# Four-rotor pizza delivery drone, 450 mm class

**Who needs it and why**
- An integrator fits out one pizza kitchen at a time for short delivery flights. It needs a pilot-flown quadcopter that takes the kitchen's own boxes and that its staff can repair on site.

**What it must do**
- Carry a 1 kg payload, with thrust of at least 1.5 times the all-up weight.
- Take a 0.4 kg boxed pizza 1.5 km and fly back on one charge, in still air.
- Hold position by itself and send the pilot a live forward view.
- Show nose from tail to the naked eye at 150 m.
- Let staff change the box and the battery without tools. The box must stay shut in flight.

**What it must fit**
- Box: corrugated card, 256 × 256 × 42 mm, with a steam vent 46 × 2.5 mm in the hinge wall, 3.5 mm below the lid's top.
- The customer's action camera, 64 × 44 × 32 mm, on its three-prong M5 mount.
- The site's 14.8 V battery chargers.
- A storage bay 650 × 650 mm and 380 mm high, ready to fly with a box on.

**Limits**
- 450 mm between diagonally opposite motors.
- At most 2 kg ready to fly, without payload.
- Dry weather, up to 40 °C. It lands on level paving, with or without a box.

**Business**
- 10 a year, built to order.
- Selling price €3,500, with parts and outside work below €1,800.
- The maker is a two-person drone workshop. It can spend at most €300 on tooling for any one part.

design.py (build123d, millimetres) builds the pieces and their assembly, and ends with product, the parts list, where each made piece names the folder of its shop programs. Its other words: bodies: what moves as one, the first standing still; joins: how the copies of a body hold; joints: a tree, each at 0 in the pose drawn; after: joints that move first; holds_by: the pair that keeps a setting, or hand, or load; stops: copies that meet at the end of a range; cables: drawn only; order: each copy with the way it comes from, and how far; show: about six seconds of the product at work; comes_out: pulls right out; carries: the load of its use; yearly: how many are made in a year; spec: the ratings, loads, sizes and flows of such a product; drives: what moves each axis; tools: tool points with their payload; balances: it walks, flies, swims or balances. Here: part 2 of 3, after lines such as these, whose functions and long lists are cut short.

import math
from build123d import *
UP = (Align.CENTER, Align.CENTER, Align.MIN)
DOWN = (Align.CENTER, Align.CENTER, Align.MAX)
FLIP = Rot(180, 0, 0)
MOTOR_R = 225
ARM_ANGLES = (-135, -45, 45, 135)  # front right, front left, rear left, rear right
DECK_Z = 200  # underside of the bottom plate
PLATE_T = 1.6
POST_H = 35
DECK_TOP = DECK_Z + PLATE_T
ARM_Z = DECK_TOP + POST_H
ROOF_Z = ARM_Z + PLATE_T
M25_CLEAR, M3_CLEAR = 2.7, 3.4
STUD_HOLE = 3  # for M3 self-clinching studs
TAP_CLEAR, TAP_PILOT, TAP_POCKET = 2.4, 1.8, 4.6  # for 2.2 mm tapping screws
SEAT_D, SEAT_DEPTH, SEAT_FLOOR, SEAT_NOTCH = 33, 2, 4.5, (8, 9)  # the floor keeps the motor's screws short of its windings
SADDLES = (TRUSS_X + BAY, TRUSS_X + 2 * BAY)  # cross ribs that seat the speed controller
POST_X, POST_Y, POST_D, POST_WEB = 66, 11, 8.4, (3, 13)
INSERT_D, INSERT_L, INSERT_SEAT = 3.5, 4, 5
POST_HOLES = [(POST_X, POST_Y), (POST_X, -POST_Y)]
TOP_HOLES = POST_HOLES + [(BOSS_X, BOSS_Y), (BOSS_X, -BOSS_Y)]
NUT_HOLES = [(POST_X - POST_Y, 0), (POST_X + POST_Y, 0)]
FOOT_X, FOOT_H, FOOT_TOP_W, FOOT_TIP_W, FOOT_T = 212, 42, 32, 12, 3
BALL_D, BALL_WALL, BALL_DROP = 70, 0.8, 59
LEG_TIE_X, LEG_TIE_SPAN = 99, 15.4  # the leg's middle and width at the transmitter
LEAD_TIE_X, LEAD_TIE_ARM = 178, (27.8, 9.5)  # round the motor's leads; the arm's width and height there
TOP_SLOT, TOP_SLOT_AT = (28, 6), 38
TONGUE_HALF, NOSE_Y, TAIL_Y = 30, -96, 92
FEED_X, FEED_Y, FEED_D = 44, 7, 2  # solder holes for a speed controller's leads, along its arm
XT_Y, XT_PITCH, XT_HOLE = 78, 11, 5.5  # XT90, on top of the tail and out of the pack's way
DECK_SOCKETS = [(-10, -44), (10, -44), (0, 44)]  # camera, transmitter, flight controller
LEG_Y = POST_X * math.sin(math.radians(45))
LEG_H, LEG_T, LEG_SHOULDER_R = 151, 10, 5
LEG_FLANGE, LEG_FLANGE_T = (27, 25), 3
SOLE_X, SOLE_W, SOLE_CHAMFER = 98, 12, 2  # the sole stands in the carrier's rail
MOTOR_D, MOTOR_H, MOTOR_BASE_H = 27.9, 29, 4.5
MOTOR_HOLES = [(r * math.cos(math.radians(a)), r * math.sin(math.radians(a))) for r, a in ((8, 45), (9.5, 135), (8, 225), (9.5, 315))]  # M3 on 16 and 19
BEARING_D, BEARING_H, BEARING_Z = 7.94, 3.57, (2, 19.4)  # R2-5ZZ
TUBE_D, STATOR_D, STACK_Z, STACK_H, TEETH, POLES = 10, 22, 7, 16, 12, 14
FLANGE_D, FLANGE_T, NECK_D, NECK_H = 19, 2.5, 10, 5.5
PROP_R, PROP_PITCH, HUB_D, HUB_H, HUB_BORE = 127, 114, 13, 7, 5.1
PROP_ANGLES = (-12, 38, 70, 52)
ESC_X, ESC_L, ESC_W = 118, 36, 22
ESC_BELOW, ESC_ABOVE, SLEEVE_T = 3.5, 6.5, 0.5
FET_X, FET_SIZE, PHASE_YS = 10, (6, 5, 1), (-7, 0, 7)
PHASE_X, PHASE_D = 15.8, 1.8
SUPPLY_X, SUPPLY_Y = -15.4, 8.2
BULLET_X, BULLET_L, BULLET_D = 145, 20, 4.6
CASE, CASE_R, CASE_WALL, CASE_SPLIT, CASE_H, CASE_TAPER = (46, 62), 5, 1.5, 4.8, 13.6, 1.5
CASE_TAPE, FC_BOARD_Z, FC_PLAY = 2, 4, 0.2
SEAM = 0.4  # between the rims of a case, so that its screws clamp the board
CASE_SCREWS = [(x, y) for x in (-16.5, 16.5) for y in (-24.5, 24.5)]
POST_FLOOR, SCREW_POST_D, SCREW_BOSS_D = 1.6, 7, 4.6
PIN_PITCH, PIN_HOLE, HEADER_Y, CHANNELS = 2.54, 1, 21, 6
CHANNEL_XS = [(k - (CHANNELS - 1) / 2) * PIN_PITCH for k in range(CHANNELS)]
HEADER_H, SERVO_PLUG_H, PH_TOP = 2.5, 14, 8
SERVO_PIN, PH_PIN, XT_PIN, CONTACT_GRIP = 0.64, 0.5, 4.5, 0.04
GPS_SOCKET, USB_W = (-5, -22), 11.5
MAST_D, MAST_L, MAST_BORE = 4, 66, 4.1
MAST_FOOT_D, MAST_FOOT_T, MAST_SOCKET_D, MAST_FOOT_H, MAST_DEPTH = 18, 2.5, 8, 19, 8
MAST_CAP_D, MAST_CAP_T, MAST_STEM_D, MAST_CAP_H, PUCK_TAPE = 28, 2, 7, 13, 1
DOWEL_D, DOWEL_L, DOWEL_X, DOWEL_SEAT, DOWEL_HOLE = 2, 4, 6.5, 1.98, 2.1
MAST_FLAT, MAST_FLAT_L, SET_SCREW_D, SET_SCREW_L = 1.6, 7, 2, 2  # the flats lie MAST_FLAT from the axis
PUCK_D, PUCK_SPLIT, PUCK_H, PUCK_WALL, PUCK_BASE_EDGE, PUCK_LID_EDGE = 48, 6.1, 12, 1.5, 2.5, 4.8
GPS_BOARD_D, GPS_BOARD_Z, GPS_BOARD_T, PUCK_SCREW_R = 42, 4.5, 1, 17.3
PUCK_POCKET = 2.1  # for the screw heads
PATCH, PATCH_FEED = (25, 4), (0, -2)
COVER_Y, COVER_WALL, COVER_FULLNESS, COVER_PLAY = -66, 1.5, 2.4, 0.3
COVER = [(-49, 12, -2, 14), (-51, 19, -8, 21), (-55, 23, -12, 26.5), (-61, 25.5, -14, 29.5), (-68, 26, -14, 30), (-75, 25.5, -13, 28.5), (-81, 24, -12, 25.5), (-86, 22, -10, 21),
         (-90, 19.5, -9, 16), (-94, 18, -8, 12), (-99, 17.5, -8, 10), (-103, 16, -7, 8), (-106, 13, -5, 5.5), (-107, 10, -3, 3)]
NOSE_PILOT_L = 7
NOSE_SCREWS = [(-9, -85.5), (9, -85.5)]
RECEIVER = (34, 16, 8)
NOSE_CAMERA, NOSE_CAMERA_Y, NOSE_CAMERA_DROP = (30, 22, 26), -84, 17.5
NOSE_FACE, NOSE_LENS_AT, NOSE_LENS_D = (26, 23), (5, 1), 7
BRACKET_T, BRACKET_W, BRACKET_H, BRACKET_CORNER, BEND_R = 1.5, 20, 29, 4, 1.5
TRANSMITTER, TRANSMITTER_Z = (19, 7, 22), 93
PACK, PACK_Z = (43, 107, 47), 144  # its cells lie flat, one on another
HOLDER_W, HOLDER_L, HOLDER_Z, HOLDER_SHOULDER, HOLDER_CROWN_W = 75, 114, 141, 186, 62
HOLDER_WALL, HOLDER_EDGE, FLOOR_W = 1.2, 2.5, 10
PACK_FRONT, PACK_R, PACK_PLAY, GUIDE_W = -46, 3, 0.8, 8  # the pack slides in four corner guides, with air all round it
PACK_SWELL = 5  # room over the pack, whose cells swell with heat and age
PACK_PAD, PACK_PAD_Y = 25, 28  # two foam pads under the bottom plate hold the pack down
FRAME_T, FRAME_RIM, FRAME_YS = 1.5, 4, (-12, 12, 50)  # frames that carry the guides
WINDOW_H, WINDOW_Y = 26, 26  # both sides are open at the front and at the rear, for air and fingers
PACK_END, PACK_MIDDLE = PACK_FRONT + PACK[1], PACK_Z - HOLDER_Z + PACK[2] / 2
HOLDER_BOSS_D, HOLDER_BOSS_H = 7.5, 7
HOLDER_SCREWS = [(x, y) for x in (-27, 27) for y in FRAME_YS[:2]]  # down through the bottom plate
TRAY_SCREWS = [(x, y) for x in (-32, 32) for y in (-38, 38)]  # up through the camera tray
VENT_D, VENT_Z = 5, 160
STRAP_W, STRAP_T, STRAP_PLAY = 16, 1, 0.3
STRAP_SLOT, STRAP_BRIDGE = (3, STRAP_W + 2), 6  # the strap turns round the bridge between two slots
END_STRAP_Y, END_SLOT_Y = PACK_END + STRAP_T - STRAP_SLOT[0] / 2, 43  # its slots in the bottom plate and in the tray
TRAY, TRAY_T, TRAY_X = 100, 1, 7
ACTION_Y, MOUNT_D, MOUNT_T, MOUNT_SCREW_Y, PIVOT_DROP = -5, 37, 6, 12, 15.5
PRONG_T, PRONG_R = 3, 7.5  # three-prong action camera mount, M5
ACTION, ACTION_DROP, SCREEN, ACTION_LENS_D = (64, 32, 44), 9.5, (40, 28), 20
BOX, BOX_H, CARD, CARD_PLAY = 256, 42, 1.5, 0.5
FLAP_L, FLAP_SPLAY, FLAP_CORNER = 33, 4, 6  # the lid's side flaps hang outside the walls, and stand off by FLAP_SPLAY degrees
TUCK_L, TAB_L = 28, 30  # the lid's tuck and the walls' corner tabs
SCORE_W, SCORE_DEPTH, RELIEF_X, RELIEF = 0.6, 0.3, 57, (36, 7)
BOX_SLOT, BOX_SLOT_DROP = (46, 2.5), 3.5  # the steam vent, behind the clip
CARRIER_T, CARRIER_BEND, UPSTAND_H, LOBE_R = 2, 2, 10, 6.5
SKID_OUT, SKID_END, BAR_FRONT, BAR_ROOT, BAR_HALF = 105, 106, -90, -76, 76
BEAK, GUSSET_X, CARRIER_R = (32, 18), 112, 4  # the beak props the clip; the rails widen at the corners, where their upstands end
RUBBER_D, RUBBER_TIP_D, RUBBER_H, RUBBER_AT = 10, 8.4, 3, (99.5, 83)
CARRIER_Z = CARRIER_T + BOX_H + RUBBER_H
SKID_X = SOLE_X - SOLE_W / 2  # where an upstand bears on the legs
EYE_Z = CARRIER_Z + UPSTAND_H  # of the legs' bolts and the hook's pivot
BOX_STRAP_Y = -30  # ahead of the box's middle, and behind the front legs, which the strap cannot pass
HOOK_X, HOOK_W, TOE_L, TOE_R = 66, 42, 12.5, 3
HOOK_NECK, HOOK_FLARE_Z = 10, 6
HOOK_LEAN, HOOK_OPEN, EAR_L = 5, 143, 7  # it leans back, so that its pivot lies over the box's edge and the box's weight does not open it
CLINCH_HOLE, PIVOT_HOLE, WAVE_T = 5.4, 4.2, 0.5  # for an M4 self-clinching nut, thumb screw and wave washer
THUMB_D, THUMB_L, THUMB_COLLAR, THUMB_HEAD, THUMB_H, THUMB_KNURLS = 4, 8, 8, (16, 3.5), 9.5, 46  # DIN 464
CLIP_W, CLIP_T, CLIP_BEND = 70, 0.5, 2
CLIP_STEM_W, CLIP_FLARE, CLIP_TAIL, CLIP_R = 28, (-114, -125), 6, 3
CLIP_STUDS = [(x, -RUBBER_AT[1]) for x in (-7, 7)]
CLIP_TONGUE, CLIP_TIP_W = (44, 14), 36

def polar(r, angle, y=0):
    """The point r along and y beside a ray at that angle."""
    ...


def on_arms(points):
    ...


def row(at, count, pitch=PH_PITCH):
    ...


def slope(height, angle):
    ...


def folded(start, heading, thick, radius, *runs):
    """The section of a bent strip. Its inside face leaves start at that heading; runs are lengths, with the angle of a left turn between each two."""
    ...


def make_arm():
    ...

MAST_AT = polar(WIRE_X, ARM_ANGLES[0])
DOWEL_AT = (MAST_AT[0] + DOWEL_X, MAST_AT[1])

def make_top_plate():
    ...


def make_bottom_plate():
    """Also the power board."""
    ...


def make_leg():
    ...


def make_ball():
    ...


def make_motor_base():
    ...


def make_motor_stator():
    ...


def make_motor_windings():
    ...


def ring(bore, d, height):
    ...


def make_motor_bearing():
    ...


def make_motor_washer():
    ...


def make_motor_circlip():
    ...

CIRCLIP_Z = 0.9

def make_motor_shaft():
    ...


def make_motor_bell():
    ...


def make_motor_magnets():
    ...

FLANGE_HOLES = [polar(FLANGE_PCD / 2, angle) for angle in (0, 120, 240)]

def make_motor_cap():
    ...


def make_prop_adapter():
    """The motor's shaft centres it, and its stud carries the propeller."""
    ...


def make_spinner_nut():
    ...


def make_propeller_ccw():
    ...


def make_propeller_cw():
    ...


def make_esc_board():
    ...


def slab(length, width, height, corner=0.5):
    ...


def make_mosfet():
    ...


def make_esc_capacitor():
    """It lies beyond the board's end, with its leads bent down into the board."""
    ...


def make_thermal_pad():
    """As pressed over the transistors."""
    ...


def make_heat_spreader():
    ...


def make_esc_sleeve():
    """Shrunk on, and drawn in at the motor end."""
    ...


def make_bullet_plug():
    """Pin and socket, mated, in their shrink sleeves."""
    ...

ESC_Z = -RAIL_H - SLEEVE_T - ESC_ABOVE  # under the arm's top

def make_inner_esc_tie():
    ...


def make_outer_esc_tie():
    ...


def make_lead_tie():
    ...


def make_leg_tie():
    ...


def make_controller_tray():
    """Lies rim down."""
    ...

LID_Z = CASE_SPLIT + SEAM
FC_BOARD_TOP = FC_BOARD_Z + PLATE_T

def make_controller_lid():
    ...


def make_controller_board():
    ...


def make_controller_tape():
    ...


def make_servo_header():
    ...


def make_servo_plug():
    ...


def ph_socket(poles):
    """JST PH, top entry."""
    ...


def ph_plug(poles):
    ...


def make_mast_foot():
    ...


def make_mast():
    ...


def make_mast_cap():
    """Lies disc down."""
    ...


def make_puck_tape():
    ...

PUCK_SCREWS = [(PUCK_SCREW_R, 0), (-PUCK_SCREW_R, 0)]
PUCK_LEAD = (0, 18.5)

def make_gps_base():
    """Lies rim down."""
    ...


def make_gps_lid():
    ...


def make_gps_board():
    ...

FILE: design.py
def make_patch_antenna():
    with BuildPart() as patch:
        with BuildSketch():
            RectangleRounded(PATCH[0], PATCH[0], 3)
        extrude(amount=PATCH[1])
        with Locations(PATCH_FEED):
            Cylinder(0.4, 2, align=DOWN)
    return patch.part


# ---------------------------------------------------------------- nose; the cover's origin lies on the bottom plate, at the craft's centre

def cover_body(wall=0.0):
    """One skin through full ovals, or with wall the room in it."""
    rows = [Vector(y, half) for y, half, _, _ in COVER], [Vector(y, -low) for y, _, low, _ in COVER], [Vector(y, high) for y, _, _, high in COVER]
    oval = [[math.copysign(abs(v) ** (2 / COVER_FULLNESS), v) for v in polar(1, angle)] for angle in range(-90, 270, 30)]
    last = len(COVER) - 1
    with BuildPart() as body:
        for k in range(bool(wall), last + 1 - bool(wall)):
            steps = [line[min(k + 1, last)] - line[max(k - 1, 0)] for line in rows]
            half, below, above = (line[k].Y - wall * step.length / abs(step.X) for line, step in zip(rows, steps))
            with BuildSketch(Plane.XZ.offset(-COVER[k][0])):
                with BuildLine():
                    Spline(*[(half * u, (above - below) / 2 + (above + below) / 2 * v) for u, v in oval], periodic=True)
                make_face()
        loft()
    return body.part


def make_nose_cover():
    outside, room = cover_body(), cover_body(COVER_WALL)
    with BuildPart() as cover:
        add(outside)
        add(room, mode=Mode.SUBTRACT)
        with Locations((0, NOSE_Y - COVER_PLAY)):
            Box(4 * TONGUE_HALF, -NOSE_Y, POST_H, align=(Align.CENTER, Align.MIN, Align.MAX), mode=Mode.SUBTRACT)  # seat on the plate
        with BuildSketch():
            with Locations(*NOSE_SCREWS):
                Circle(SCREW_BOSS_D / 2)
        extrude(until=Until.NEXT)
        with Locations(*NOSE_SCREWS):
            Cylinder(TAP_PILOT / 2, NOSE_PILOT_L, align=UP, mode=Mode.SUBTRACT)
        # Notches for the receiver's aerials and its lead
        with BuildSketch(Plane.YZ):
            with Locations((COVER_Y, 0)):
                Trapezoid(4, 5, 85, align=(Align.CENTER, Align.MIN))
        extrude(amount=TONGUE_HALF, both=True, mode=Mode.SUBTRACT)
        with BuildSketch(Plane.XZ):
            Trapezoid(7, 7, 85, align=(Align.CENTER, Align.MIN))
        extrude(amount=-COVER_Y, mode=Mode.SUBTRACT)
    return cover.part


def make_receiver():
    with BuildPart() as receiver:
        Box(*RECEIVER, align=UP)
        fillet(receiver.edges(), 1)
    return receiver.part


BRACKET_SCREWS = [(x, y - NOSE_CAMERA_Y) for x, y in NOSE_SCREWS]


def make_camera_bracket():
    """z = 0 is its top."""
    half = NOSE_CAMERA[0] / 2
    with BuildPart() as bracket:
        with BuildSketch(Plane.XZ):
            RectangleRounded(2 * (half + BRACKET_T), 2 * BRACKET_H, BEND_R + BRACKET_T, align=(Align.CENTER, Align.MAX))
            with Locations((0, -BRACKET_T)):
                RectangleRounded(2 * half, 2 * BRACKET_H, BEND_R, align=(Align.CENTER, Align.MAX), mode=Mode.SUBTRACT)
        extrude(amount=BRACKET_W / 2, both=True)
        with BuildSketch(Plane.YZ):
            RectangleRounded(BRACKET_W, 2 * BRACKET_H, BRACKET_CORNER)
        extrude(amount=2 * half, both=True, mode=Mode.INTERSECT)
        with Locations(*BRACKET_SCREWS):
            Hole(TAP_CLEAR / 2)
        with Locations(Plane.YZ), Locations((0, -NOSE_CAMERA_DROP)):
            Hole(TAP_CLEAR / 2)
    return bracket.part


def make_nose_camera():
    width, depth, _ = NOSE_CAMERA
    with BuildPart() as camera:
        Box(*NOSE_CAMERA)
        fillet(camera.edges().filter_by(Axis.Y), 2)
        with BuildSketch(Plane.XZ.offset(depth / 2)):
            RectangleRounded(*NOSE_FACE, 1)
        extrude(amount=-1, mode=Mode.SUBTRACT)
        with Locations(Plane.YZ.offset(width / 2), Plane.YZ.offset(-width / 2)):
            Hole(1, 5)
    return camera.part


def make_nose_face():
    with BuildPart() as face:
        with BuildSketch():
            RectangleRounded(*NOSE_FACE, 1)
        extrude(amount=1)
        with Locations(NOSE_LENS_AT):
            Cylinder(NOSE_LENS_D / 2 + 1, 3, align=UP)  # lens barrel
    return face.part


def lens(d):
    with BuildPart() as glass:
        with BuildSketch(Plane.XZ):
            with BuildLine():
                Polyline((0, 1.6), (0, 0), (d / 2, 0), (d / 2, 0.8))
                TangentArc((0, 1.6), (d / 2, 0.8), tangent=(1, 0))
            make_face()
        revolve(axis=Axis.Z)
    return glass.part


def make_video_transmitter():
    with BuildPart() as transmitter:
        Box(*TRANSMITTER)
        fillet(transmitter.edges().filter_by(Axis.Y), 1.5)
        with Locations((5, 0, TRANSMITTER[2] / 2)):
            Cylinder(2.5, 7, align=UP)
            Cylinder(1.5, 26, align=UP)  # aerial, up along the plastic leg and away from the carrier
    return transmitter.part


# ---------------------------------------------------------------- battery

def holder_plan():
    w, crown, top, shoulder = HOLDER_W / 2, HOLDER_CROWN_W / 2, DECK_Z - HOLDER_Z, HOLDER_SHOULDER - HOLDER_Z
    with BuildSketch() as plan:
        Polygon((-w, 0), (w, 0), (w, shoulder), (crown, shoulder + w - crown), (crown, top), (-crown, top), (-crown, shoulder + w - crown), (-w, shoulder), align=None)
        fillet(plan.vertices(), 3)
    return plan.sketch


def pack_room(wall=0.0):
    """The section of the pack with its play and its room to swell, or with wall that of its guides."""
    with BuildSketch() as room:
        with Locations((0, PACK_MIDDLE + PACK_SWELL / 2)):
            RectangleRounded(PACK[0] + 2 * (PACK_PLAY + wall), PACK[2] + PACK_SWELL + 2 * wall, PACK_R + wall)
    return room.sketch


def holder_windows():
    with BuildSketch(Plane.YZ) as windows:
        with Locations((-WINDOW_Y, PACK_MIDDLE)):
            RectangleRounded(-PACK_FRONT - WINDOW_Y, WINDOW_H, 4, align=(Align.MAX, Align.CENTER))
        with Locations((WINDOW_Y, PACK_MIDDLE)):
            RectangleRounded(HOLDER_L / 2, WINDOW_H, 4, align=(Align.MIN, Align.CENTER))
    return windows.sketch


def make_battery_holder():
    """A shell that the bottom plate closes above and the camera tray below; the pack goes in from the rear. z = 0 is its underside."""
    plan, room, guides, windows = holder_plan(), pack_room(), pack_room(HOLDER_WALL), holder_windows()
    top, rear, open_w, open_h = DECK_Z - HOLDER_Z, Plane.XZ.offset(-HOLDER_L / 2), PACK[0] - 2 * GUIDE_W, PACK[2] - 2 * GUIDE_W
    with BuildPart() as inside:
        with BuildSketch(rear):
            add(plan)
            offset(amount=-HOLDER_WALL)
        extrude(amount=HOLDER_L - HOLDER_WALL)
        fillet(inside.faces().sort_by(Axis.Y)[0].edges(), HOLDER_EDGE - HOLDER_WALL)
        for z, width in ((0, HOLDER_W - 2 * FLOOR_W), (top, HOLDER_CROWN_W - 2 * PACK_R)):
            with Locations((0, PACK_FRONT, z)):
                Box(width, HOLDER_L, 2 * HOLDER_WALL, align=(Align.CENTER, Align.MIN, Align.CENTER))
    with BuildPart() as holder:
        with BuildSketch(rear):
            add(plan)
        extrude(amount=HOLDER_L)
        fillet(holder.faces().sort_by(Axis.Y)[0].edges(), HOLDER_EDGE)
        add(inside.part, mode=Mode.SUBTRACT)
        # Frames, with air ways beside the pack; the first is its front stop
        with BuildSketch(*[Plane.XZ.offset(-y) for y in (PACK_FRONT - FRAME_T / 2, *FRAME_YS)]):
            add(plan)
            with Locations((0, PACK_MIDDLE - FRAME_RIM / 2)):
                RectangleRounded(HOLDER_W - 2 * FRAME_RIM, open_h, FRAME_RIM, mode=Mode.SUBTRACT)
        extrude(amount=FRAME_T / 2, both=True)
        with BuildSketch(rear):
            add(guides)
            with Locations((0, PACK_MIDDLE)):
                Rectangle(open_w, 2 * top, mode=Mode.SUBTRACT)
                Rectangle(HOLDER_W, open_h, mode=Mode.SUBTRACT)
        extrude(amount=HOLDER_L / 2 - PACK_FRONT)
        with BuildSketch(rear):
            add(room)
        extrude(amount=HOLDER_L / 2 - PACK_FRONT, mode=Mode.SUBTRACT)
        with Locations(*[(x, y, top) for x, y in HOLDER_SCREWS], *[Pos(x, y) * FLIP for x, y in TRAY_SCREWS]):
            Cylinder(HOLDER_BOSS_D / 2, HOLDER_BOSS_H, align=DOWN)
            CounterBoreHole(M25_CLEAR / 2, INSERT_D / 2, INSERT_SEAT, HOLDER_BOSS_H)
        with Locations((0, FRAME_YS[-1])):
            Box(STRAP_SLOT[1], FRAME_T, STRAP_T + STRAP_PLAY, align=UP, mode=Mode.SUBTRACT)  # for the strap
        extrude(windows, amount=HOLDER_W, both=True, mode=Mode.SUBTRACT)
        with Locations(Plane.XZ), Locations((0, VENT_Z - HOLDER_Z)):
            Hole(VENT_D / 2)
    return holder.part


def make_battery():
    with BuildPart() as pack:
        Box(*PACK, align=UP)
        fillet(pack.edges(), PACK_R)
    return pack.part


def make_battery_pad():
    """As squeezed between the pack and the bottom plate."""
    return slab(PACK_PAD, PACK_PAD, DECK_Z - PACK_Z - PACK[2], 2)


def strap_round(plane, loop):
    """A strap drawn tight round the corners of loop."""
    with BuildPart() as strap:
        with BuildSketch(plane):
            inside = Polygon(*loop, align=None)
            offset(amount=STRAP_T)
            add(inside, mode=Mode.SUBTRACT)
        extrude(amount=STRAP_W / 2, both=True)
    return strap.part


def make_end_strap():
    """From the bottom plate across the pack's end to the tray, and back; z = 0 is the tray's top."""
    inner, outer, slot = PACK_END + STRAP_T, PACK_END + STRAP_T + STRAP_BRIDGE, END_SLOT_Y + STRAP_SLOT[0] / 2
    top, heel, mouth = DECK_TOP - HOLDER_Z, PACK_Z - HOLDER_Z, HOLDER_L / 2
    return strap_round(Plane.YZ, [(slot, 0), (slot, -TRAY_T), (mouth + STRAP_T, -TRAY_T), (inner + STRAP_T, heel), (outer, top - PLATE_T), (outer, top), (inner, top), (inner, heel), (mouth, 0)])


XT_SIZE, XT_L, XT_MATE, XT_GRIP = (21, 10), 21, 10, 11


def xt90_plan(inset):
    with BuildSketch() as plan:
        Rectangle(XT_SIZE[0] - 2 * inset, XT_SIZE[1] - 2 * inset)
        chamfer(plan.vertices().group_by(Axis.X)[0], 3 - 0.6 * inset)  # key
    return plan.sketch


def make_battery_socket():
    shell, mouth = xt90_plan(0), xt90_plan(1)
    with BuildPart() as socket:
        extrude(shell, amount=XT_L, dir=(0, 0, 1))
        extrude(mouth.moved(Pos(0, 0, XT_L)), amount=XT_MATE, dir=(0, 0, -1), mode=Mode.SUBTRACT)
        with Locations(*row((0, 0), 2, XT_PITCH)):
            Cylinder(XT_PIN / 2, XT_L - 0.5, align=UP)
            Cylinder(XT_HOLE / 2 - 0.1, 3, align=DOWN)
    return socket.part


def make_battery_plug():
    shell, nose = xt90_plan(0), xt90_plan(1.05)
    with BuildPart() as plug:
        extrude(shell, amount=XT_GRIP, dir=(0, 0, 1))
        extrude(nose, amount=XT_MATE - 0.2, dir=(0, 0, -1))
        with Locations(*row((0, 0), 2, XT_PITCH)):
            Cylinder((XT_PIN - CONTACT_GRIP) / 2, XT_MATE, align=DOWN, mode=Mode.SUBTRACT)
    return plug.part


# ---------------------------------------------------------------- action camera

MOUNT_SCREWS = [(0, MOUNT_SCREW_Y), (0, -MOUNT_SCREW_Y)]


def make_camera_tray():
    with BuildPart() as tray:
        with BuildSketch():
            RectangleRounded(TRAY, TRAY, 2)
            with Locations((0, ACTION_Y)), Locations(*MOUNT_SCREWS):
                Circle(STUD_HOLE / 2, mode=Mode.SUBTRACT)
            with Locations((-TRAY_X, 0)), Locations(*TRAY_SCREWS):
                Circle(M25_CLEAR / 2, mode=Mode.SUBTRACT)
            with Locations((-TRAY_X, END_SLOT_Y)):
                SlotOverall(*STRAP_SLOT[::-1], mode=Mode.SUBTRACT)
        extrude(amount=TRAY_T)
    return tray.part


def prongs(places, reach):
    """Prongs round a pivot along x, with their roots at z = reach."""
    with BuildPart() as fork:
        with BuildSketch(*[Plane.YZ.offset(x) for x in places]):
            Circle(PRONG_R)
            with Locations((0, reach / 2)):
                Rectangle(2 * PRONG_R, abs(reach))
            Circle(2.6, mode=Mode.SUBTRACT)
        extrude(amount=PRONG_T / 2, both=True)
    return fork.part


def make_camera_mount():
    """The origin is the pivot."""
    fork = prongs((-2 * PRONG_T, 0, 2 * PRONG_T), PIVOT_DROP - 1)
    with BuildPart() as mount:
        with Locations((0, 0, PIVOT_DROP)):
            Cylinder(MOUNT_D / 2, MOUNT_T, align=DOWN)
        fillet(mount.edges().group_by(Axis.Z)[0], 3)
        add(fork)
        with BuildSketch(Plane.YZ.offset(-2.5 * PRONG_T)):
            Circle(5.5)
            Circle(2.5, mode=Mode.SUBTRACT)
        extrude(amount=-6)  # captive nut
        with Locations(*[(x, y, PIVOT_DROP) for x, y in MOUNT_SCREWS]):
            Hole(M3_CLEAR / 2, MOUNT_T)
    return mount.part


ACTION_Z = -ACTION_DROP - ACTION[2] / 2
ACTION_LENS_X = -TRAY_X  # the lens lies on the craft's centre line


def make_action_camera():
    """In its housing, hung upside down; the origin is the pivot."""
    width, depth, height = ACTION
    fork = prongs((-PRONG_T, PRONG_T), -ACTION_DROP - 1)
    with BuildPart() as camera:
        with Locations((0, 0, ACTION_Z)):
            Box(*ACTION)
        fillet(camera.edges().filter_by(Axis.Y), 5)
        fillet(camera.faces().sort_by(Axis.Y)[0].edges() + camera.faces().sort_by(Axis.Y)[-1].edges(), 1.5)
        front, rear = (Plane((0, side * depth / 2, ACTION_Z), x_dir=(1, 0, 0), z_dir=(0, side, 0)) for side in (-1, 1))
        with BuildSketch(front):
            RectangleRounded(width - 9, height - 8, 3)
            RectangleRounded(width - 12, height - 11, 2, mode=Mode.SUBTRACT)
        extrude(amount=-1, mode=Mode.SUBTRACT)  # seam of the door
        with BuildSketch(front):
            with Locations((2, 0)):
                RectangleRounded(*SCREEN, 1)
        extrude(amount=-1, mode=Mode.SUBTRACT)
        with Locations(rear), Locations((ACTION_LENS_X, 4)):
            Cylinder(13, 6, align=UP)
            with Locations((0, 0, 6)):
                Cylinder(ACTION_LENS_D / 2, 0.8, align=DOWN, mode=Mode.SUBTRACT)
        with Locations(Plane.YZ.offset(-width / 2)), Locations((0, ACTION_Z)):
            Box(10, 28, 3, align=DOWN)  # hinge of the door
        with Locations(Plane.YZ.offset(width / 2)), Locations((0, ACTION_Z)):
            Cylinder(4, 2.5, align=UP)  # button
        with Locations((0, 0, ACTION_Z - height / 2)):
            Box(28, 22, 2.5, align=DOWN)  # latch
        add(fork)
    return camera.part


def make_action_screen():
    return slab(*SCREEN, 1, 1)


def make_thumb_screw():
    with BuildPart() as screw:
        Cylinder(2.5, 20, align=DOWN)
        Cylinder(4.5, 22, align=UP)
        with BuildSketch(Plane.XY.offset(22)) as knob:
            Circle(8.5)
            with PolarLocations(10.5, 6):
                Circle(3.5, mode=Mode.SUBTRACT)
            fillet(knob.vertices(), 1)
        extrude(amount=11)
    return screw.part


# ---------------------------------------------------------------- box and carrier

SKID_ROOT, BEND_OUT = SKID_X + CARRIER_BEND, CARRIER_BEND + CARRIER_T
UPSTAND = UPSTAND_H - BEND_OUT  # its straight part
EAR_ROOT = SKID_X - CARRIER_BEND
HOOK_H = (EYE_Z - BEND_OUT) / math.cos(math.radians(HOOK_LEAN)) - slope(EAR_L, HOOK_LEAN)  # from the axis of the toes' bend up to the ears
HOOK_AT = Pos(0, BOX / 2 - CARRIER_BEND, BEND_OUT) * Rot(-HOOK_LEAN, 0, 0)
HOOK_Y = (HOOK_AT * Pos(0, -EAR_L, HOOK_H)).position.Y


def carrier_plan():
    """What lies flat over the box, up to the roots of the bends."""
    beak_tip = BAR_FRONT - BEAK[1]
    half = [(BEAK[0] / 2, beak_tip), (BEAK[0] / 2, BAR_FRONT), (GUSSET_X, BAR_FRONT), (GUSSET_X, BAR_ROOT + 2 * CARRIER_R), (SKID_OUT, -LEG_Y), (SKID_OUT, SKID_END), (SKID_ROOT, SKID_END), (SKID_ROOT, BAR_ROOT)]
    with BuildSketch() as plan:
        Polygon(*half, *[(-x, y) for x, y in half[::-1]], align=None)
        fillet([v for v in plan.vertices() if abs(abs(v.X) - SKID_ROOT) > 0.1], CARRIER_R)
        with Locations(*CLIP_STUDS):
            Circle(STUD_HOLE / 2, mode=Mode.SUBTRACT)
    return plan.sketch


def skid_upstand():
    """From the end of its bend up, with a lobe at each leg and an ear for the hook; x runs along the craft."""
    with BuildSketch() as upstand:
        Polygon((BAR_ROOT + CARRIER_R, 0), (SKID_END, 0), (SKID_END, UPSTAND - LOBE_R), (HOOK_Y, UPSTAND - LOBE_R), (HOOK_Y, UPSTAND), (BAR_ROOT + CARRIER_R, UPSTAND), align=None)
        with Locations(*[(y, UPSTAND) for y in (-LEG_Y, LEG_Y, HOOK_Y)]):
            Circle(LOBE_R)
        fillet([v for v in upstand.vertices() if abs(v.Y - UPSTAND) < 0.01 and v.X < HOOK_Y], 2)
        for y, d in ((-LEG_Y, M3_CLEAR), (LEG_Y, M3_CLEAR), (HOOK_Y, CLINCH_HOLE)):
            with Locations((y, UPSTAND)):
                Circle(d / 2, mode=Mode.SUBTRACT)
    return upstand.sketch


def make_box_carrier():
    """z = 0 is the underside of its flat."""
    plan, upstand = carrier_plan(), skid_upstand()
    skid_bend = folded((-SKID_ROOT, CARRIER_T), 0, CARRIER_T, CARRIER_BEND, 0, 90)
    bar_bend = folded((BAR_ROOT, CARRIER_T), 0, CARRIER_T, CARRIER_BEND, 0, 90, UPSTAND)
    with BuildPart() as carrier:
        with BuildSketch(Plane.XZ.offset(-SKID_END)):
            add(skid_bend)
        extrude(amount=SKID_END - BAR_ROOT - CARRIER_R)
        with BuildSketch(Plane.YZ.offset(-SKID_X)):
            with Locations((0, BEND_OUT)):
                add(upstand)
        extrude(amount=CARRIER_T)
        mirror(about=Plane.YZ)
        with BuildSketch(Plane.YZ):
            add(bar_bend)
        extrude(amount=BAR_HALF, both=True)
        extrude(plan, amount=CARRIER_T, dir=(0, 0, 1))
    return carrier.part


def make_rubber_foot():
    with BuildPart() as foot:
        Cone(RUBBER_TIP_D / 2, RUBBER_D / 2, RUBBER_H, align=DOWN)
    return foot.part


def hook_back():
    """The bar and its two legs, up to the roots of the bends."""
    under, neck, wide = HOOK_H - LOBE_R, HOOK_NECK / 2, HOOK_W / 2
    flank = [(wide, 0), (wide, HOOK_FLARE_Z), (neck, HOOK_FLARE_Z + wide - neck), (neck, under)]
    half = [*[(HOOK_X - x, y) for x, y in flank[::-1]], *[(HOOK_X + x, y) for x, y in flank], (EAR_ROOT, under), (EAR_ROOT, HOOK_H + LOBE_R)]
    with BuildSketch() as back:
        Polygon(*half, *[(-x, y) for x, y in half[::-1]], align=None)
        fillet([v for v in back.vertices() if v.Y > 1 and abs(v.X) < EAR_ROOT - 1], CARRIER_R)
    return back.sketch


def hook_ear():
    """From the end of its bend at x = 0."""
    with BuildSketch() as ear:
        Rectangle(EAR_L, 2 * LOBE_R, align=(Align.MIN, Align.CENTER))
        with Locations((EAR_L, 0)):
            Circle(LOBE_R)
            Circle(PIVOT_HOLE / 2, mode=Mode.SUBTRACT)
    return ear.sketch


def make_box_hook():
    """Upright; the x axis is that of the toes' bend."""
    back, ear = hook_back(), hook_ear()
    toe = folded(polar(-TOE_L, HOOK_LEAN, -CARRIER_BEND), HOOK_LEAN, CARRIER_T, CARRIER_BEND, TOE_L, 90 - HOOK_LEAN)
    ear_bend = folded((SKID_X, 0), 90, CARRIER_T, CARRIER_BEND, 0, 90)
    with BuildPart() as hook:
        with BuildSketch(Plane.YZ.offset(HOOK_X)):
            add(toe)
        extrude(amount=HOOK_W / 2, both=True)
        fillet(hook.edges().filter_by(lambda e: abs(e.length - CARRIER_T) < 0.01).group_by(Axis.Y)[0], TOE_R)
        with BuildSketch(Plane.XY.offset(HOOK_H)):
            add(ear_bend)
        extrude(amount=LOBE_R, both=True)
        with BuildSketch(Plane.YZ.offset(SKID_X)):
            with Locations((0, HOOK_H)):
                add(ear, rotation=180)
        extrude(amount=CARRIER_T)
        mirror(about=Plane.YZ)
        with BuildSketch(Plane.XZ.offset(-CARRIER_BEND)):
            add(back)
        extrude(amount=-CARRIER_T)
    return hook.part


def make_hook_screw():
    """DIN 464."""
    with BuildPart() as screw:
        with Locations((0, 0, THUMB_H)):
            Cylinder(THUMB_HEAD[0] / 2, THUMB_HEAD[1], align=DOWN)
            chamfer(screw.edges().filter_by(GeomType.CIRCLE), 0.4)
            with PolarLocations(THUMB_HEAD[0] / 2, THUMB_KNURLS):
                Box(0.6, 0.6, THUMB_HEAD[1], rotation=(0, 0, 45), align=DOWN, mode=Mode.SUBTRACT)
        Cylinder(THUMB_COLLAR / 2, THUMB_H, align=UP)
        Cylinder(THUMB_D / 2, THUMB_L, align=DOWN)
        chamfer(screw.edges().group_by(Axis.Z)[0], 0.4)
    return screw.part


# The clip's underside: level on the carrier, then sloping down to the hem, which ends against the box's front wall
CLIP_END, CLIP_ROOT = CLIP_STUDS[0][1] + CLIP_TAIL, BAR_FRONT - BEAK[1]
CLIP_DROP = CARRIER_T + RUBBER_H + BOX_SLOT_DROP - 2 * CLIP_BEND
CLIP_SLOPE, CLIP_LEAF = math.degrees(math.atan2(CLIP_DROP, BOX / 2 + CLIP_ROOT)), math.hypot(CLIP_DROP, BOX / 2 + CLIP_ROOT)


def clip_plan(narrow, wide, front):
    """The stem, which flares to the full width between y = narrow and y = wide; it is cut off at front."""
    half = [(CLIP_STEM_W / 2, CLIP_END), (CLIP_STEM_W / 2, narrow), (CLIP_W / 2, wide), (CLIP_W / 2, front)]
    with BuildSketch() as plan:
        Polygon(*[(-x, y) for x, y in half], *half[::-1], align=None)
        fillet([v for v in plan.vertices() if v.Y > front + 1], CLIP_R)
        with Locations(*CLIP_STUDS):
            Circle(M3_CLEAR / 2, mode=Mode.SUBTRACT)
    return plan.sketch


def clip_tongue():
    """From the hem's end at y = 0; its taper leads it into the vent."""
    root, tip = CLIP_TONGUE[0] / 2, CLIP_TIP_W / 2
    half = [(root, 0), (root, CLIP_TONGUE[1] / 2), (tip, CLIP_TONGUE[1])]
    with BuildSketch() as tongue:
        Polygon(*half, *[(-x, y) for x, y in half[::-1]], align=None)
        fillet([v for v in tongue.vertices() if v.Y > 1], CLIP_R)
    return tongue.sketch


def make_box_clip():
    """z = 0 is the top of the carrier. When the craft stands without a box, the leaf gives upward."""
    plan, tongue = clip_plan(*CLIP_FLARE, -BOX), clip_tongue()
    leaf = folded((CLIP_END, 0), 180, CLIP_T, CLIP_BEND, CLIP_END - CLIP_ROOT, CLIP_SLOPE, CLIP_LEAF, 180 - CLIP_SLOPE)
    with BuildPart() as clip:
        with BuildSketch(Plane.YZ):
            add(leaf)
        extrude(amount=CLIP_W / 2, both=True)
        extrude(plan, amount=BOX_H, both=True, mode=Mode.INTERSECT)
        with BuildSketch(Plane.XY.offset(-CLIP_DROP - 2 * CLIP_BEND)):
            with Locations((0, -BOX / 2)):
                add(tongue)
        extrude(amount=-CLIP_T)
    return clip.part


# The box's straight runs between its folds, whose inside radius is CARD
FOLD_OUT = 2 * CARD
FLOOR_L, HINGE_WALL = BOX - 2 * FOLD_OUT, BOX_H - 2 * FOLD_OUT
LID_L = FLOOR_L - 4 * CARD - CARD_PLAY  # the tuck goes in ahead of the rolled rear wall
FLOOR_HALF = FLOOR_L / 2 - CARD - CARD_PLAY  # the side walls stand inside the lid's flaps
SIDE_HALF, TAB_H = FLOOR_L / 2 - 1.5 * CARD, HINGE_WALL - 2 * CARD_PLAY  # the rear tabs lie in the roll
ROLL_L, TUCK_HALF = HINGE_WALL - CARD, FLOOR_HALF - FOLD_OUT
FLAP_FROM, FLAP_TO = -SIDE_HALF, LID_L - BOX / 2
SCORES = [[(x - RELIEF[0] / 2, -FLOOR_L / 2 + 1), (x - RELIEF[0] / 2 + RELIEF[1], -FLOOR_L / 2 + RELIEF[1]), (x + RELIEF[0] / 2 - RELIEF[1], -FLOOR_L / 2 + RELIEF[1]), (x + RELIEF[0] / 2, -FLOOR_L / 2 + 1)]
          for x in (RELIEF_X, -RELIEF_X)]
CREASE_FROM, CREASE_L = FOLD_OUT + 1, HINGE_WALL - BOX_SLOT_DROP - BOX_SLOT[1]


def make_pizza_box():
    """Folded and shut; z = 0 is its underside."""
    lid_z = BOX_H - CARD
    round_it = folded((LID_L - FLOOR_L / 2 + CARD, lid_z - CARD - TUCK_L), 90, CARD, CARD, TUCK_L, 90, LID_L, 90, HINGE_WALL, 90, FLOOR_L, 90, HINGE_WALL, 180, ROLL_L)
    side = folded((FLOOR_HALF, CARD), 0, CARD, CARD, 0, 90, HINGE_WALL)
    tab = folded((FLOOR_HALF + CARD, SIDE_HALF), 90, CARD, CARD, 0, 90, TAB_L)
    flap = folded((-FLOOR_L / 2, lid_z), 180, CARD, CARD, 0, 90 - FLAP_SPLAY, FLAP_L)
    with BuildPart() as sides:
        with BuildSketch(Plane.XY.offset(FOLD_OUT + CARD_PLAY)):
            add(tab)
        extrude(amount=TAB_H)
        mirror(about=Plane.XZ)
        with BuildSketch(Plane.XZ):
            add(side)
        extrude(amount=SIDE_HALF, both=True)
    with BuildPart() as flaps:
        with BuildSketch(Plane.XZ.offset(-FLAP_TO)):
            add(flap)
        extrude(amount=FLAP_TO - FLAP_FROM)
        chamfer(flaps.edges().filter_by(lambda e: abs(e.length - CARD) < 0.01).group_by(Axis.Z)[0], FLAP_CORNER)
    with BuildPart() as box:
        with BuildSketch(Plane.YZ):
            add(round_it)
        extrude(amount=FLOOR_L / 2)
        with Locations((FLOOR_HALF, 0, 0)):
            Box(FOLD_OUT, BOX, FOLD_OUT, align=(Align.MIN, Align.CENTER, Align.MIN), mode=Mode.SUBTRACT)
        with Locations((TUCK_HALF, LID_L - FLOOR_L / 2, FOLD_OUT)):
            Box(4 * CARD, BOX, BOX_H, align=Align.MIN, mode=Mode.SUBTRACT)
        add(sides.part)
        add(mirror(flaps.part, Plane.YZ, mode=Mode.PRIVATE))
        mirror(about=Plane.YZ)
        with BuildSketch(Plane.XZ.offset(BOX / 2)):
            with Locations((0, BOX_H - BOX_SLOT_DROP)):
                Rectangle(*BOX_SLOT, align=(Align.CENTER, Align.MAX))
        extrude(amount=-CARD, mode=Mode.SUBTRACT)
        with Locations((0, -BOX / 2, CREASE_FROM)):
            Box(SCORE_W, SCORE_DEPTH, CREASE_L, align=(Align.CENTER, Align.MIN, Align.MIN), mode=Mode.SUBTRACT)
        with BuildSketch():
            with BuildLine():
                for score in SCORES:
                    Polyline(*score)
            trace(line_width=SCORE_W)
        extrude(amount=SCORE_DEPTH, dir=(0, 0, 1), mode=Mode.SUBTRACT)
    return box.part


def make_box_strap():
    """Over both rails of the carrier and round the shut box, which it holds if the card tears at the vent; z = 0 is the box's underside."""
    drop = FLAP_L + FOLD_OUT
    half = [(FLOOR_HALF + FOLD_OUT, 0), (BOX / 2 + slope(drop, FLAP_SPLAY), BOX_H - drop), (BOX / 2, BOX_H), (SKID_X, EYE_Z - CARRIER_T)]
    return strap_round(Plane.XZ, [*half, *[(-x, z) for x, z in half[::-1]]])


# ---------------------------------------------------------------- standard parts

def socket_screw(d, length):
    """ISO 4762."""
    head, key = {2: (3.8, 1.5), 2.5: (4.5, 2), 3: (5.5, 2.5)}[d]
    with BuildPart() as screw:
        Cylinder(head / 2, d, align=UP)
        Cylinder(d / 2, length, align=DOWN)
        chamfer(screw.edges().group_by(Axis.Z)[0] + screw.edges().group_by(Axis.Z)[-1], d / 10)
        with BuildSketch(Plane.XY.offset(d)):
            RegularPolygon(key / 2, 6, major_radius=False)
        extrude(amount=-0.55 * d, mode=Mode.SUBTRACT)
    return screw.part


def tapping_screw(length):
    """Pan head, 2.2 mm."""
    with BuildPart() as screw:
        with BuildSketch(Plane.XZ):
            Polygon((0, -length), (0.2, -length), (1.1, 1.8 - length), (1.1, 0), (2.1, 0), (2.1, 1.1), (1.4, 1.8), (0, 1.8), align=None)
        revolve(axis=Axis.Z)
        with BuildSketch(Plane.XY.offset(1.8)):
            Rectangle(2.2, 0.5)
            Rectangle(0.5, 2.2)
        extrude(amount=-1, mode=Mode.SUBTRACT)
    return screw.part


def nylon_insert_nut(d, flats, height, collar):
    with BuildPart() as nut:
        with BuildSketch():
            RegularPolygon(flats / 2, 6, major_radius=False)
        extrude(amount=height)
        Cylinder(flats / 2 - 0.15, height + collar, align=UP)
        Hole(d / 2)
    return nut.part


def make_insert():
    with BuildPart() as insert:
        Cylinder(INSERT_D / 2, INSERT_L, align=DOWN)
        Hole(1.25)
    return insert.part


def clinch_stud(length):
    with BuildPart() as stud:
        Cylinder(STUD_HOLE / 2, length, align=UP)
        chamfer(stud.edges().group_by(Axis.Z)[-1], 0.35)
    return stud.part


def make_clinch_nut():
    """M4."""
    with BuildPart() as nut:
        Cylinder(7.9 / 2, 2, align=UP)
        Cylinder(CLINCH_HOLE / 2, 0.9, align=DOWN)
        Cylinder(THUMB_D / 2, THUMB_L, mode=Mode.SUBTRACT)
    return nut.part


def make_set_screw():
    """ISO 4026."""
    with BuildPart() as screw:
        Cylinder(SET_SCREW_D / 2, SET_SCREW_L, align=DOWN)
        chamfer(screw.edges().group_by(Axis.Z)[0], 0.25)
        with BuildSketch():
            RegularPolygon(0.45, 6, major_radius=False)
        extrude(amount=-0.8, mode=Mode.SUBTRACT)
    return screw.part


def make_dowel():
    """ISO 2338."""
    with BuildPart() as pin:
        Cylinder(DOWEL_D / 2, DOWEL_L, align=UP)
        chamfer(pin.edges().filter_by(GeomType.CIRCLE), 0.2)
    return pin.part


# ---------------------------------------------------------------- places

ARMS = [Rot(0, 0, angle) * Pos(0, 0, ARM_Z) for angle in ARM_ANGLES]
MOTORS = [arm * Pos(MOTOR_R, 0, -SEAT_DEPTH) for arm in ARMS]
ROTORS = [motor * Rot(0, 0, blade - angle) for motor, blade, angle in zip(MOTORS, PROP_ANGLES, ARM_ANGLES)]
HUB_Z = MOTOR_H + NECK_H
ESCS = [arm * Pos(ESC_X, 0, ESC_Z) for arm in ARMS]
PHASE_Z = PLATE_T + 1  # of the motor leads, over the controller board's underside
CORNERS = [(-1, -1), (1, -1), (1, 1), (-1, 1)]
LEGS = [Pos(0, y * LEG_Y, DECK_Z) * Rot(0, 0, 90 - 90 * x) for x, y in CORNERS]
EYES = [Pos(x * SKID_X, y * LEG_Y, EYE_Z) * Rot(0, 90 * x, 0) for x, y in CORNERS]  # z points outward
EARS = [Pos(x * SKID_X, HOOK_Y, EYE_Z) * Rot(0, 90 * x, 0) for x in (-1, 1)]
CASE_AT = Pos(0, 0, ROOF_Z + CASE_TAPE)
FC_TOP_Z = ROOF_Z + CASE_TAPE + FC_BOARD_TOP
MAST_Z = ROOF_Z + MAST_FOOT_H - MAST_DEPTH
CAP_TOP_Z = MAST_Z + MAST_L - MAST_DEPTH + MAST_CAP_H
PUCK_AT = Pos(*MAST_AT, CAP_TOP_Z + PUCK_TAPE)
NOSE_CAMERA_AT = Pos(0, NOSE_CAMERA_Y, DECK_Z - NOSE_CAMERA_DROP)
NOSE_FACE_AT = NOSE_CAMERA_AT * Pos(0, 1 - NOSE_CAMERA[1] / 2) * Rot(90, 0, 0)

TRANSMITTER_AT = Pos(LEG_TIE_X, -LEG_Y - LEG_T / 2 - TRANSMITTER[1] / 2, TRANSMITTER_Z)
PIVOT = Pos(TRAY_X, ACTION_Y, HOLDER_Z - TRAY_T - PIVOT_DROP)

if __name__ == "__main__":
    arm, leg, ball, insert = make_arm(), make_leg(), make_ball(), make_insert()
    base, stator, windings, bearing = make_motor_base(), make_motor_stator(), make_motor_windings(), make_motor_bearing()
    shaft, bell, magnets, cap, washer, circlip = make_motor_shaft(), make_motor_bell(), make_motor_magnets(), make_motor_cap(), make_motor_washer(), make_motor_circlip()
    adapter, spinner, ccw, cw = make_prop_adapter(), make_spinner_nut(), make_propeller_ccw(), make_propeller_cw()
    left_adapter, left_spinner = make_prop_adapter(), make_spinner_nut()
    esc, mosfet, capacitor, pad, spreader, sleeve = make_esc_board(), make_mosfet(), make_esc_capacitor(), make_thermal_pad(), make_heat_spreader(), make_esc_sleeve()
    inner_tie, outer_tie, lead_tie = make_inner_esc_tie(), make_outer_esc_tie(), make_lead_tie()
    bullet, servo_plug, socket, plug = make_bullet_plug(), make_servo_plug(), ph_socket(3), ph_plug(3)
    top_screw, leg_screw, motor_screw, eye_bolt, side_screw = socket_screw(2.5, 6), socket_screw(2.5, 8), socket_screw(3, 8), socket_screw(3, 20), socket_screw(2, 5)
    flange_screw, case_screw, set_screw, mount_stud, clip_stud = socket_screw(2, 6), tapping_screw(8), make_set_screw(), clinch_stud(12), clinch_stud(8)
    leg_nut, lock_nut = nylon_insert_nut(2.5, 5, 2, 0.75), nylon_insert_nut(3, 5.5, 2.4, 1.6)
    rubber_foot, hook_screw, hook_nut, wave_washer = make_rubber_foot(), make_hook_screw(), make_clinch_nut(), ring(4.3, 9, WAVE_T)
    battery_pad = make_battery_pad()
    assembly = Compound(children=[
        Pos(0, 0, DECK_Z) * make_bottom_plate(),  # Bottom plate-1
        Pos(0, 0, ARM_Z) * make_top_plate(),  # Top plate-1
        *[at * arm for at in ARMS[:2]],  # Arm white
        *[at * arm for at in ARMS[2:]],  # Arm red
        *[at * Pos(x, y) * insert for at in ARMS for x, y in TOP_HOLES],  # Insert
        *[at * Pos(x, y, -POST_H) * FLIP * insert for at in ARMS for x, y in POST_HOLES],  # Insert
        *[at * Pos(x, y, PLATE_T) * top_screw for at in ARMS for x, y in TOP_HOLES],  # Top screw
        *[at * leg for at in LEGS],  # Leg
        *[Pos(x, y, DECK_Z - LEG_FLANGE_T) * FLIP * leg_screw for x, y in on_arms(POST_HOLES + NUT_HOLES)],  # Leg screw
        *[Pos(x, y, DECK_TOP) * leg_nut for x, y in on_arms(NUT_HOLES)],  # Leg nut
        *[at * Pos(FOOT_X, 0, -BALL_DROP) * ball for at in ARMS[:2]],  # Ball white
        *[at * Pos(FOOT_X, 0, -BALL_DROP) * ball for at in ARMS[2:]],  # Ball black
        *[at * base for at in MOTORS],  # Motor base
        *[at * Pos(0, 0, STACK_Z) * stator for at in MOTORS],  # Motor stator
        *[at * Pos(0, 0, STACK_Z) * windings for at in MOTORS],  # Motor windings
        *[at * Pos(0, 0, z) * bearing for at in MOTORS for z in BEARING_Z],  # Motor bearing
        *[at * shaft for at in ROTORS],  # Motor shaft
        *[at * bell for at in ROTORS],  # Motor bell
        *[at * Pos(0, 0, STACK_Z) * magnets for at in ROTORS],  # Motor magnets
        *[at * cap for at in ROTORS],  # Motor cap
        *[at * Pos(0, 0, CIRCLIP_Z + 0.62) * washer for at in ROTORS],  # Motor washer
        *[at * Pos(0, 0, CIRCLIP_Z) * circlip for at in ROTORS],  # Motor circlip
        *[at * Pos(x, y, -SEAT_FLOOR) * FLIP * motor_screw for at in MOTORS for x, y in MOTOR_HOLES],  # Motor screw
        *[at * Pos(0, 0, MOTOR_H) * adapter for at in ROTORS[::2]],  # Prop adapter
        *[at * Pos(0, 0, MOTOR_H) * left_adapter for at in ROTORS[1::2]],  # Prop adapter left
        *[at * Pos(x, y, MOTOR_H + FLANGE_T) * flange_screw for at in ROTORS for x, y in FLANGE_HOLES],  # Flange screw
        *[at * Pos(0, 0, HUB_Z) * ccw for at in ROTORS[::2]],  # Propeller ccw
        *[at * Pos(0, 0, HUB_Z) * cw for at in ROTORS[1::2]],  # Propeller cw
        *[at * Pos(0, 0, HUB_Z + HUB_H) * spinner for at in ROTORS[::2]],  # Spinner nut
        *[at * Pos(0, 0, HUB_Z + HUB_H) * left_spinner for at in ROTORS[1::2]],  # Spinner nut left
        *[at * esc for at in ESCS],  # ESC board
        *[at * Pos(FET_X, y, PLATE_T) * mosfet for at in ESCS for y in PHASE_YS],  # Low side MOSFET
        *[at * Pos(FET_X, y) * FLIP * mosfet for at in ESCS for y in PHASE_YS],  # High side MOSFET
        *[at * capacitor for at in ESCS],  # ESC capacitor
        *[at * pad for at in ESCS],  # Thermal pad
        *[at * Pos(0, 0, -ESC_BELOW) * spreader for at in ESCS],  # Heat spreader
        *[at * sleeve for at in ESCS],  # ESC sleeve
        *[at * Pos(SADDLES[0], 0) * inner_tie for at in ARMS],  # Inner ESC tie
        *[at * Pos(SADDLES[1], 0) * outer_tie for at in ARMS],  # Outer ESC tie
        *[at * Pos(LEAD_TIE_X, 0) * lead_tie for at in ARMS],  # Lead tie
        *[at * Pos(BULLET_X, y, ESC_Z + PHASE_Z) * bullet for at in ARMS for y in PHASE_YS],  # Bullet plug
        CASE_AT * Pos(0, 0, -CASE_TAPE) * make_controller_tape(),  # Controller tape-1
        CASE_AT * Pos(0, 0, CASE_SPLIT) * FLIP * make_controller_tray(),  # Controller tray-1
        CASE_AT * Pos(0, 0, FC_BOARD_Z) * make_controller_board(),  # Controller board-1
        CASE_AT * Pos(0, 0, LID_Z) * make_controller_lid(),  # Controller lid-1
        *[CASE_AT * Pos(x, y, FC_BOARD_Z - POST_FLOOR) * FLIP * case_screw for x, y in CASE_SCREWS],  # Case screw
        Pos(0, HEADER_Y, FC_TOP_Z) * make_servo_header(),  # Servo header-1
        *[Pos(x, HEADER_Y, FC_TOP_Z + HEADER_H) * servo_plug for x in CHANNEL_XS],  # Servo plug
        Pos(*GPS_SOCKET, FC_TOP_Z) * ph_socket(6),  # GPS socket-1
        Pos(*GPS_SOCKET, FC_TOP_Z) * ph_plug(6),  # GPS plug-1
        *[Pos(x, y, DECK_TOP) * socket for x, y in DECK_SOCKETS],  # Deck socket
        *[Pos(x, y, DECK_TOP) * plug for x, y in DECK_SOCKETS],  # Deck plug
        Pos(*MAST_AT, ROOF_Z) * make_mast_foot(),  # Mast foot-1
        Pos(*MAST_AT, ARM_Z) * FLIP * socket_screw(3, 6),  # Mast screw-1
        Pos(*DOWEL_AT, ROOF_Z + MAST_FOOT_T - DOWEL_L) * make_dowel(),  # Mast dowel-1
        Pos(*MAST_AT, MAST_Z) * make_mast(),  # Mast-1
        Pos(*MAST_AT, CAP_TOP_Z) * FLIP * make_mast_cap(),  # Mast cap-1
        *[Pos(*MAST_AT, MAST_Z + z) * Rot(0, 90, 0) * Pos(0, 0, MAST_FLAT + SET_SCREW_L) * set_screw for z in (MAST_DEPTH / 2, MAST_L - MAST_DEPTH / 2)],  # Mast set screw
        Pos(*MAST_AT, CAP_TOP_Z) * make_puck_tape(),  # Puck tape-1
        PUCK_AT * Pos(0, 0, PUCK_SPLIT) * FLIP * make_gps_base(),  # GPS base-1
        PUCK_AT * Pos(0, 0, GPS_BOARD_Z) * make_gps_board(),  # GPS board-1
        PUCK_AT * Pos(0, 0, GPS_BOARD_Z + GPS_BOARD_T) * make_patch_antenna(),  # Patch antenna-1
        PUCK_AT * Pos(0, 0, PUCK_SPLIT + SEAM) * make_gps_lid(),  # GPS lid-1
        *[PUCK_AT * Pos(x, y, PUCK_POCKET) * FLIP * case_screw for x, y in PUCK_SCREWS],  # Case screw
        Pos(0, COVER_Y, DECK_TOP) * make_receiver(),  # Receiver-1
        Pos(0, 0, DECK_TOP) * make_nose_cover(),  # Nose cover-1
        Pos(0, NOSE_CAMERA_Y, DECK_Z) * make_camera_bracket(),  # Camera bracket-1
        *[Pos(x, y, DECK_Z - BRACKET_T) * FLIP * case_screw for x, y in NOSE_SCREWS],  # Case screw
        NOSE_CAMERA_AT * make_nose_camera(),  # Nose camera-1
        NOSE_FACE_AT * make_nose_face(),  # Nose face-1
        NOSE_FACE_AT * Pos(*NOSE_LENS_AT, 3) * lens(NOSE_LENS_D),  # Nose lens-1
        *[NOSE_CAMERA_AT * Rot(0, turn, 0) * Pos(0, 0, NOSE_CAMERA[0] / 2 + BRACKET_T) * side_screw for turn in (90, -90)],  # Camera screw
        TRANSMITTER_AT * make_video_transmitter(),  # Video transmitter-1
        Pos(LEG_TIE_X, -LEG_Y, TRANSMITTER_Z + 8) * Rot(0, -90, 0) * Rot(-90, 0, 0) * make_leg_tie(),  # Leg tie-1
        Pos(0, 0, HOLDER_Z) * make_battery_holder(),  # Battery holder-1
        *[Pos(x, y, DECK_Z) * insert for x, y in HOLDER_SCREWS],  # Insert
        *[Pos(x, y, HOLDER_Z) * FLIP * insert for x, y in TRAY_SCREWS],  # Insert
        *[Pos(x, y, DECK_TOP) * top_screw for x, y in HOLDER_SCREWS],  # Holder screw
        *[Pos(x, y, HOLDER_Z - TRAY_T) * FLIP * top_screw for x, y in TRAY_SCREWS],  # Tray screw
        Pos(0, 0, HOLDER_Z) * make_end_strap(),  # End strap-1
        Pos(0, (PACK_FRONT + PACK_END) / 2, PACK_Z) * make_battery(),  # Battery-1
        *[Pos(0, y, DECK_Z) * FLIP * battery_pad for y in (-PACK_PAD_Y, PACK_PAD_Y)],  # Battery pad
        Pos(0, XT_Y, DECK_TOP) * make_battery_socket(),  # Battery socket-1
        Pos(0, XT_Y, DECK_TOP + XT_L) * make_battery_plug(),  # Battery plug-1
        Pos(TRAY_X, 0, HOLDER_Z - TRAY_T) * make_camera_tray(),  # Camera tray-1
        PIVOT * make_camera_mount(),  # Camera mount-1
        *[PIVOT * Pos(x, y, PIVOT_DROP + TRAY_T) * FLIP * mount_stud for x, y in MOUNT_SCREWS],  # Mount stud
        *[PIVOT * Pos(x, y, PIVOT_DROP - MOUNT_T) * FLIP * lock_nut for x, y in MOUNT_SCREWS],  # Mount nut
        PIVOT * make_action_camera(),  # Action camera-1
        PIVOT * Pos(2, 1 - ACTION[1] / 2, ACTION_Z) * Rot(90, 0, 0) * make_action_screen(),  # Action screen-1
        PIVOT * Pos(ACTION_LENS_X, ACTION[1] / 2 + 5.2, ACTION_Z - 4) * Rot(-90, 0, 0) * lens(ACTION_LENS_D),  # Action lens-1
        PIVOT * Pos(2.5 * PRONG_T, 0) * Rot(0, 90, 0) * make_thumb_screw(),  # Thumb screw-1
        Pos(0, 0, CARRIER_Z) * make_box_carrier(),  # Box carrier-1
        *[at * Pos(0, 0, SOLE_W) * eye_bolt for at in EYES],  # Carrier bolt
        *[at * Pos(0, 0, -CARRIER_T) * FLIP * lock_nut for at in EYES],  # Carrier nut
        *[Pos(x * RUBBER_AT[0], y * RUBBER_AT[1], CARRIER_Z) * rubber_foot for x, y in CORNERS],  # Rubber foot
        HOOK_AT * make_box_hook(),  # Box hook-1
        *[at * Pos(0, 0, -CARRIER_T) * FLIP * hook_nut for at in EARS],  # Hook nut
        *[at * Pos(0, 0, CARRIER_T) * wave_washer for at in EARS],  # Hook washer
        *[at * Pos(0, 0, CARRIER_T + WAVE_T) * hook_screw for at in EARS],  # Hook screw
        *[Pos(x, y, CARRIER_Z) * clip_stud for x, y in CLIP_STUDS],  # Clip stud
        Pos(0, 0, CARRIER_Z + CARRIER_T) * make_box_clip(),  # Box clip-1
        *[Pos(x, y, CARRIER_Z + CARRIER_T + CLIP_T) * lock_nut for x, y in CLIP_STUDS],  # Clip nut
        Pos(0, 0, CARRIER_T) * make_pizza_box(),  # Pizza box-1
        Pos(0, BOX_STRAP_Y, CARRIER_T) * make_box_strap(),  # Box strap-1
    ])


# ---------------------------------------------------------------- cables

def lead(d, finish, corners, at=Pos(), bend=None):
    """A cable along straight runs between corners, which it takes in arcs."""
    points, bend = [(at * Pos(*p)).position for p in corners], bend or 3.4 * d
    runs = [(b - a).normalized() for a, b in zip(points, points[1:])]
    way = [(points[0], runs[0])]
    for corner, before, after in zip(points[1:], runs, runs[1:]):
        half = before.get_angle(after) / 2
        reach, rise = slope(bend, half), bend / math.cos(math.radians(half)) - bend
        middle = [(corner + (after - before).normalized() * rise, (before + after).normalized())] * (half > 25)
        way += [step for step in [(corner - before * reach, before), *middle, (corner + after * reach, after)] if (step[0] - way[-1][0]).length > 0.8]
    way = way[:-1] if (points[-1] - way[-1][0]).length < 0.8 else way
    return cable(d, finish, way + [(points[-1], runs[-1])])


def cable(d, finish, way):
    return {"d": d, "finish": finish, "through": [["frame", [round(v, 2) for v in point], [round(v, 3) for v in heading]] for point, heading in way]}


def arm_point(k, x, y, z):
    return (*polar(x, ARM_ANGLES[k], y), ARM_Z + z)


def to_channel(channel, level):
    """From a plug on the flight controller over and down through the top plate's rear slot, to level."""
    x, top = CHANNEL_XS[channel], FC_TOP_Z + HEADER_H + SERVO_PLUG_H
    return [(x, HEADER_Y, top), (x, HEADER_Y, top + 6), (x, TOP_SLOT_AT, top + 6), (x, TOP_SLOT_AT, level)]


def gps_lead():
    """Out of the puck, once round the mast, and down into its plug."""
    r, pitch, top = MAST_D / 2 + 1.6, 34, 301
    way = [(Vector(MAST_AT[0] + PUCK_LEAD[0], MAST_AT[1] + PUCK_LEAD[1], CAP_TOP_Z + PUCK_TAPE + GPS_BOARD_Z), Vector(0, 0, -1)),
           (Vector(MAST_AT[0] + PUCK_LEAD[0], MAST_AT[1] + PUCK_LEAD[1], CAP_TOP_Z - 1), Vector(0, 0, -1))]
    for quarter in range(5):
        angle = 180 + 90 * quarter
        way.append((Vector(*MAST_AT, top - quarter * pitch / 4) + Vector(*polar(r, angle)), Vector(*polar(0, angle, 2 * math.pi * r), -pitch).normalized()))
    plug = Vector(*GPS_SOCKET, FC_TOP_Z + PH_TOP)
    return way, plug


# Rails: 14.8 V (16.8 V full) from the pack through 12 AWG leads and the XT90 plug, 33 A in a loaded hover and 81 A at most; this plug is the hard disconnect.
#        14.8 V behind a 30 A fuse on the bottom plate to each speed controller, 20 A at most.
#        14.8 V behind a 1 A fuse, 0.2 A, for the nose camera and the video transmitter.
#        5 V, 0.25 A, from one 2 A step-down converter on the bottom plate, for flight controller, receiver and GPS.
# The pack has no protection board: the flight controller watches its voltage, sounds the buzzer and lands, and it is charged off the craft.
# Motors 1 to 4: three 18 AWG phases with bullet plugs from a 30 A speed controller, which has two 16 AWG leads to the bottom plate
#        and a two-core lead (pulse and ground) to channel 2, 5, 6 and 1 of the flight controller. They have no brake and no encoder.
# Receiver: three-core lead to channel 3; the pilot disarms through it. 5 V and battery voltage: three-core lead from the bottom plate to channel 4.
# GPS and compass: six-core lead to the GPS socket. Nose camera and transmitter: three-core leads to the bottom plate.
# The action camera has its own cell.
CABLES = []
for k, arm_at in enumerate(ARMS):
    wire_z, pad_z = ESC_Z + PLATE_T + 1.3, -POST_H
    for side, colour in ((1, "red silicone"), (-1, "black silicone")):
        CABLES.append(lead(2.6, colour, [(FEED_X, side * FEED_Y, pad_z), (FEED_X, side * FEED_Y, pad_z + 11), (POST_X, side * 4, pad_z + 12), (POST_X + 12, side * SUPPLY_Y, wire_z),
                                         (ESC_X + SUPPLY_X, side * SUPPLY_Y, wire_z)], arm_at))
    for y in PHASE_YS:
        wire_z, motor_z, motor_x = ESC_Z + PHASE_Z, 2.4 - SEAT_DEPTH, MOTOR_R - MOTOR_D / 2
        CABLES.append(lead(2, "black silicone", [(ESC_X + PHASE_X, y, wire_z), (BULLET_X, y, wire_z)], arm_at))
        CABLES.append(lead(2, "#34408f silicone", [(BULLET_X + BULLET_L, y, wire_z), (BULLET_X + BULLET_L + 6, y, wire_z), (186, y / 2, wire_z - 4), (200, y / 3, wire_z - 1),
                                                   (201, y / 3, motor_z), (motor_x, y / 3, motor_z)], arm_at))
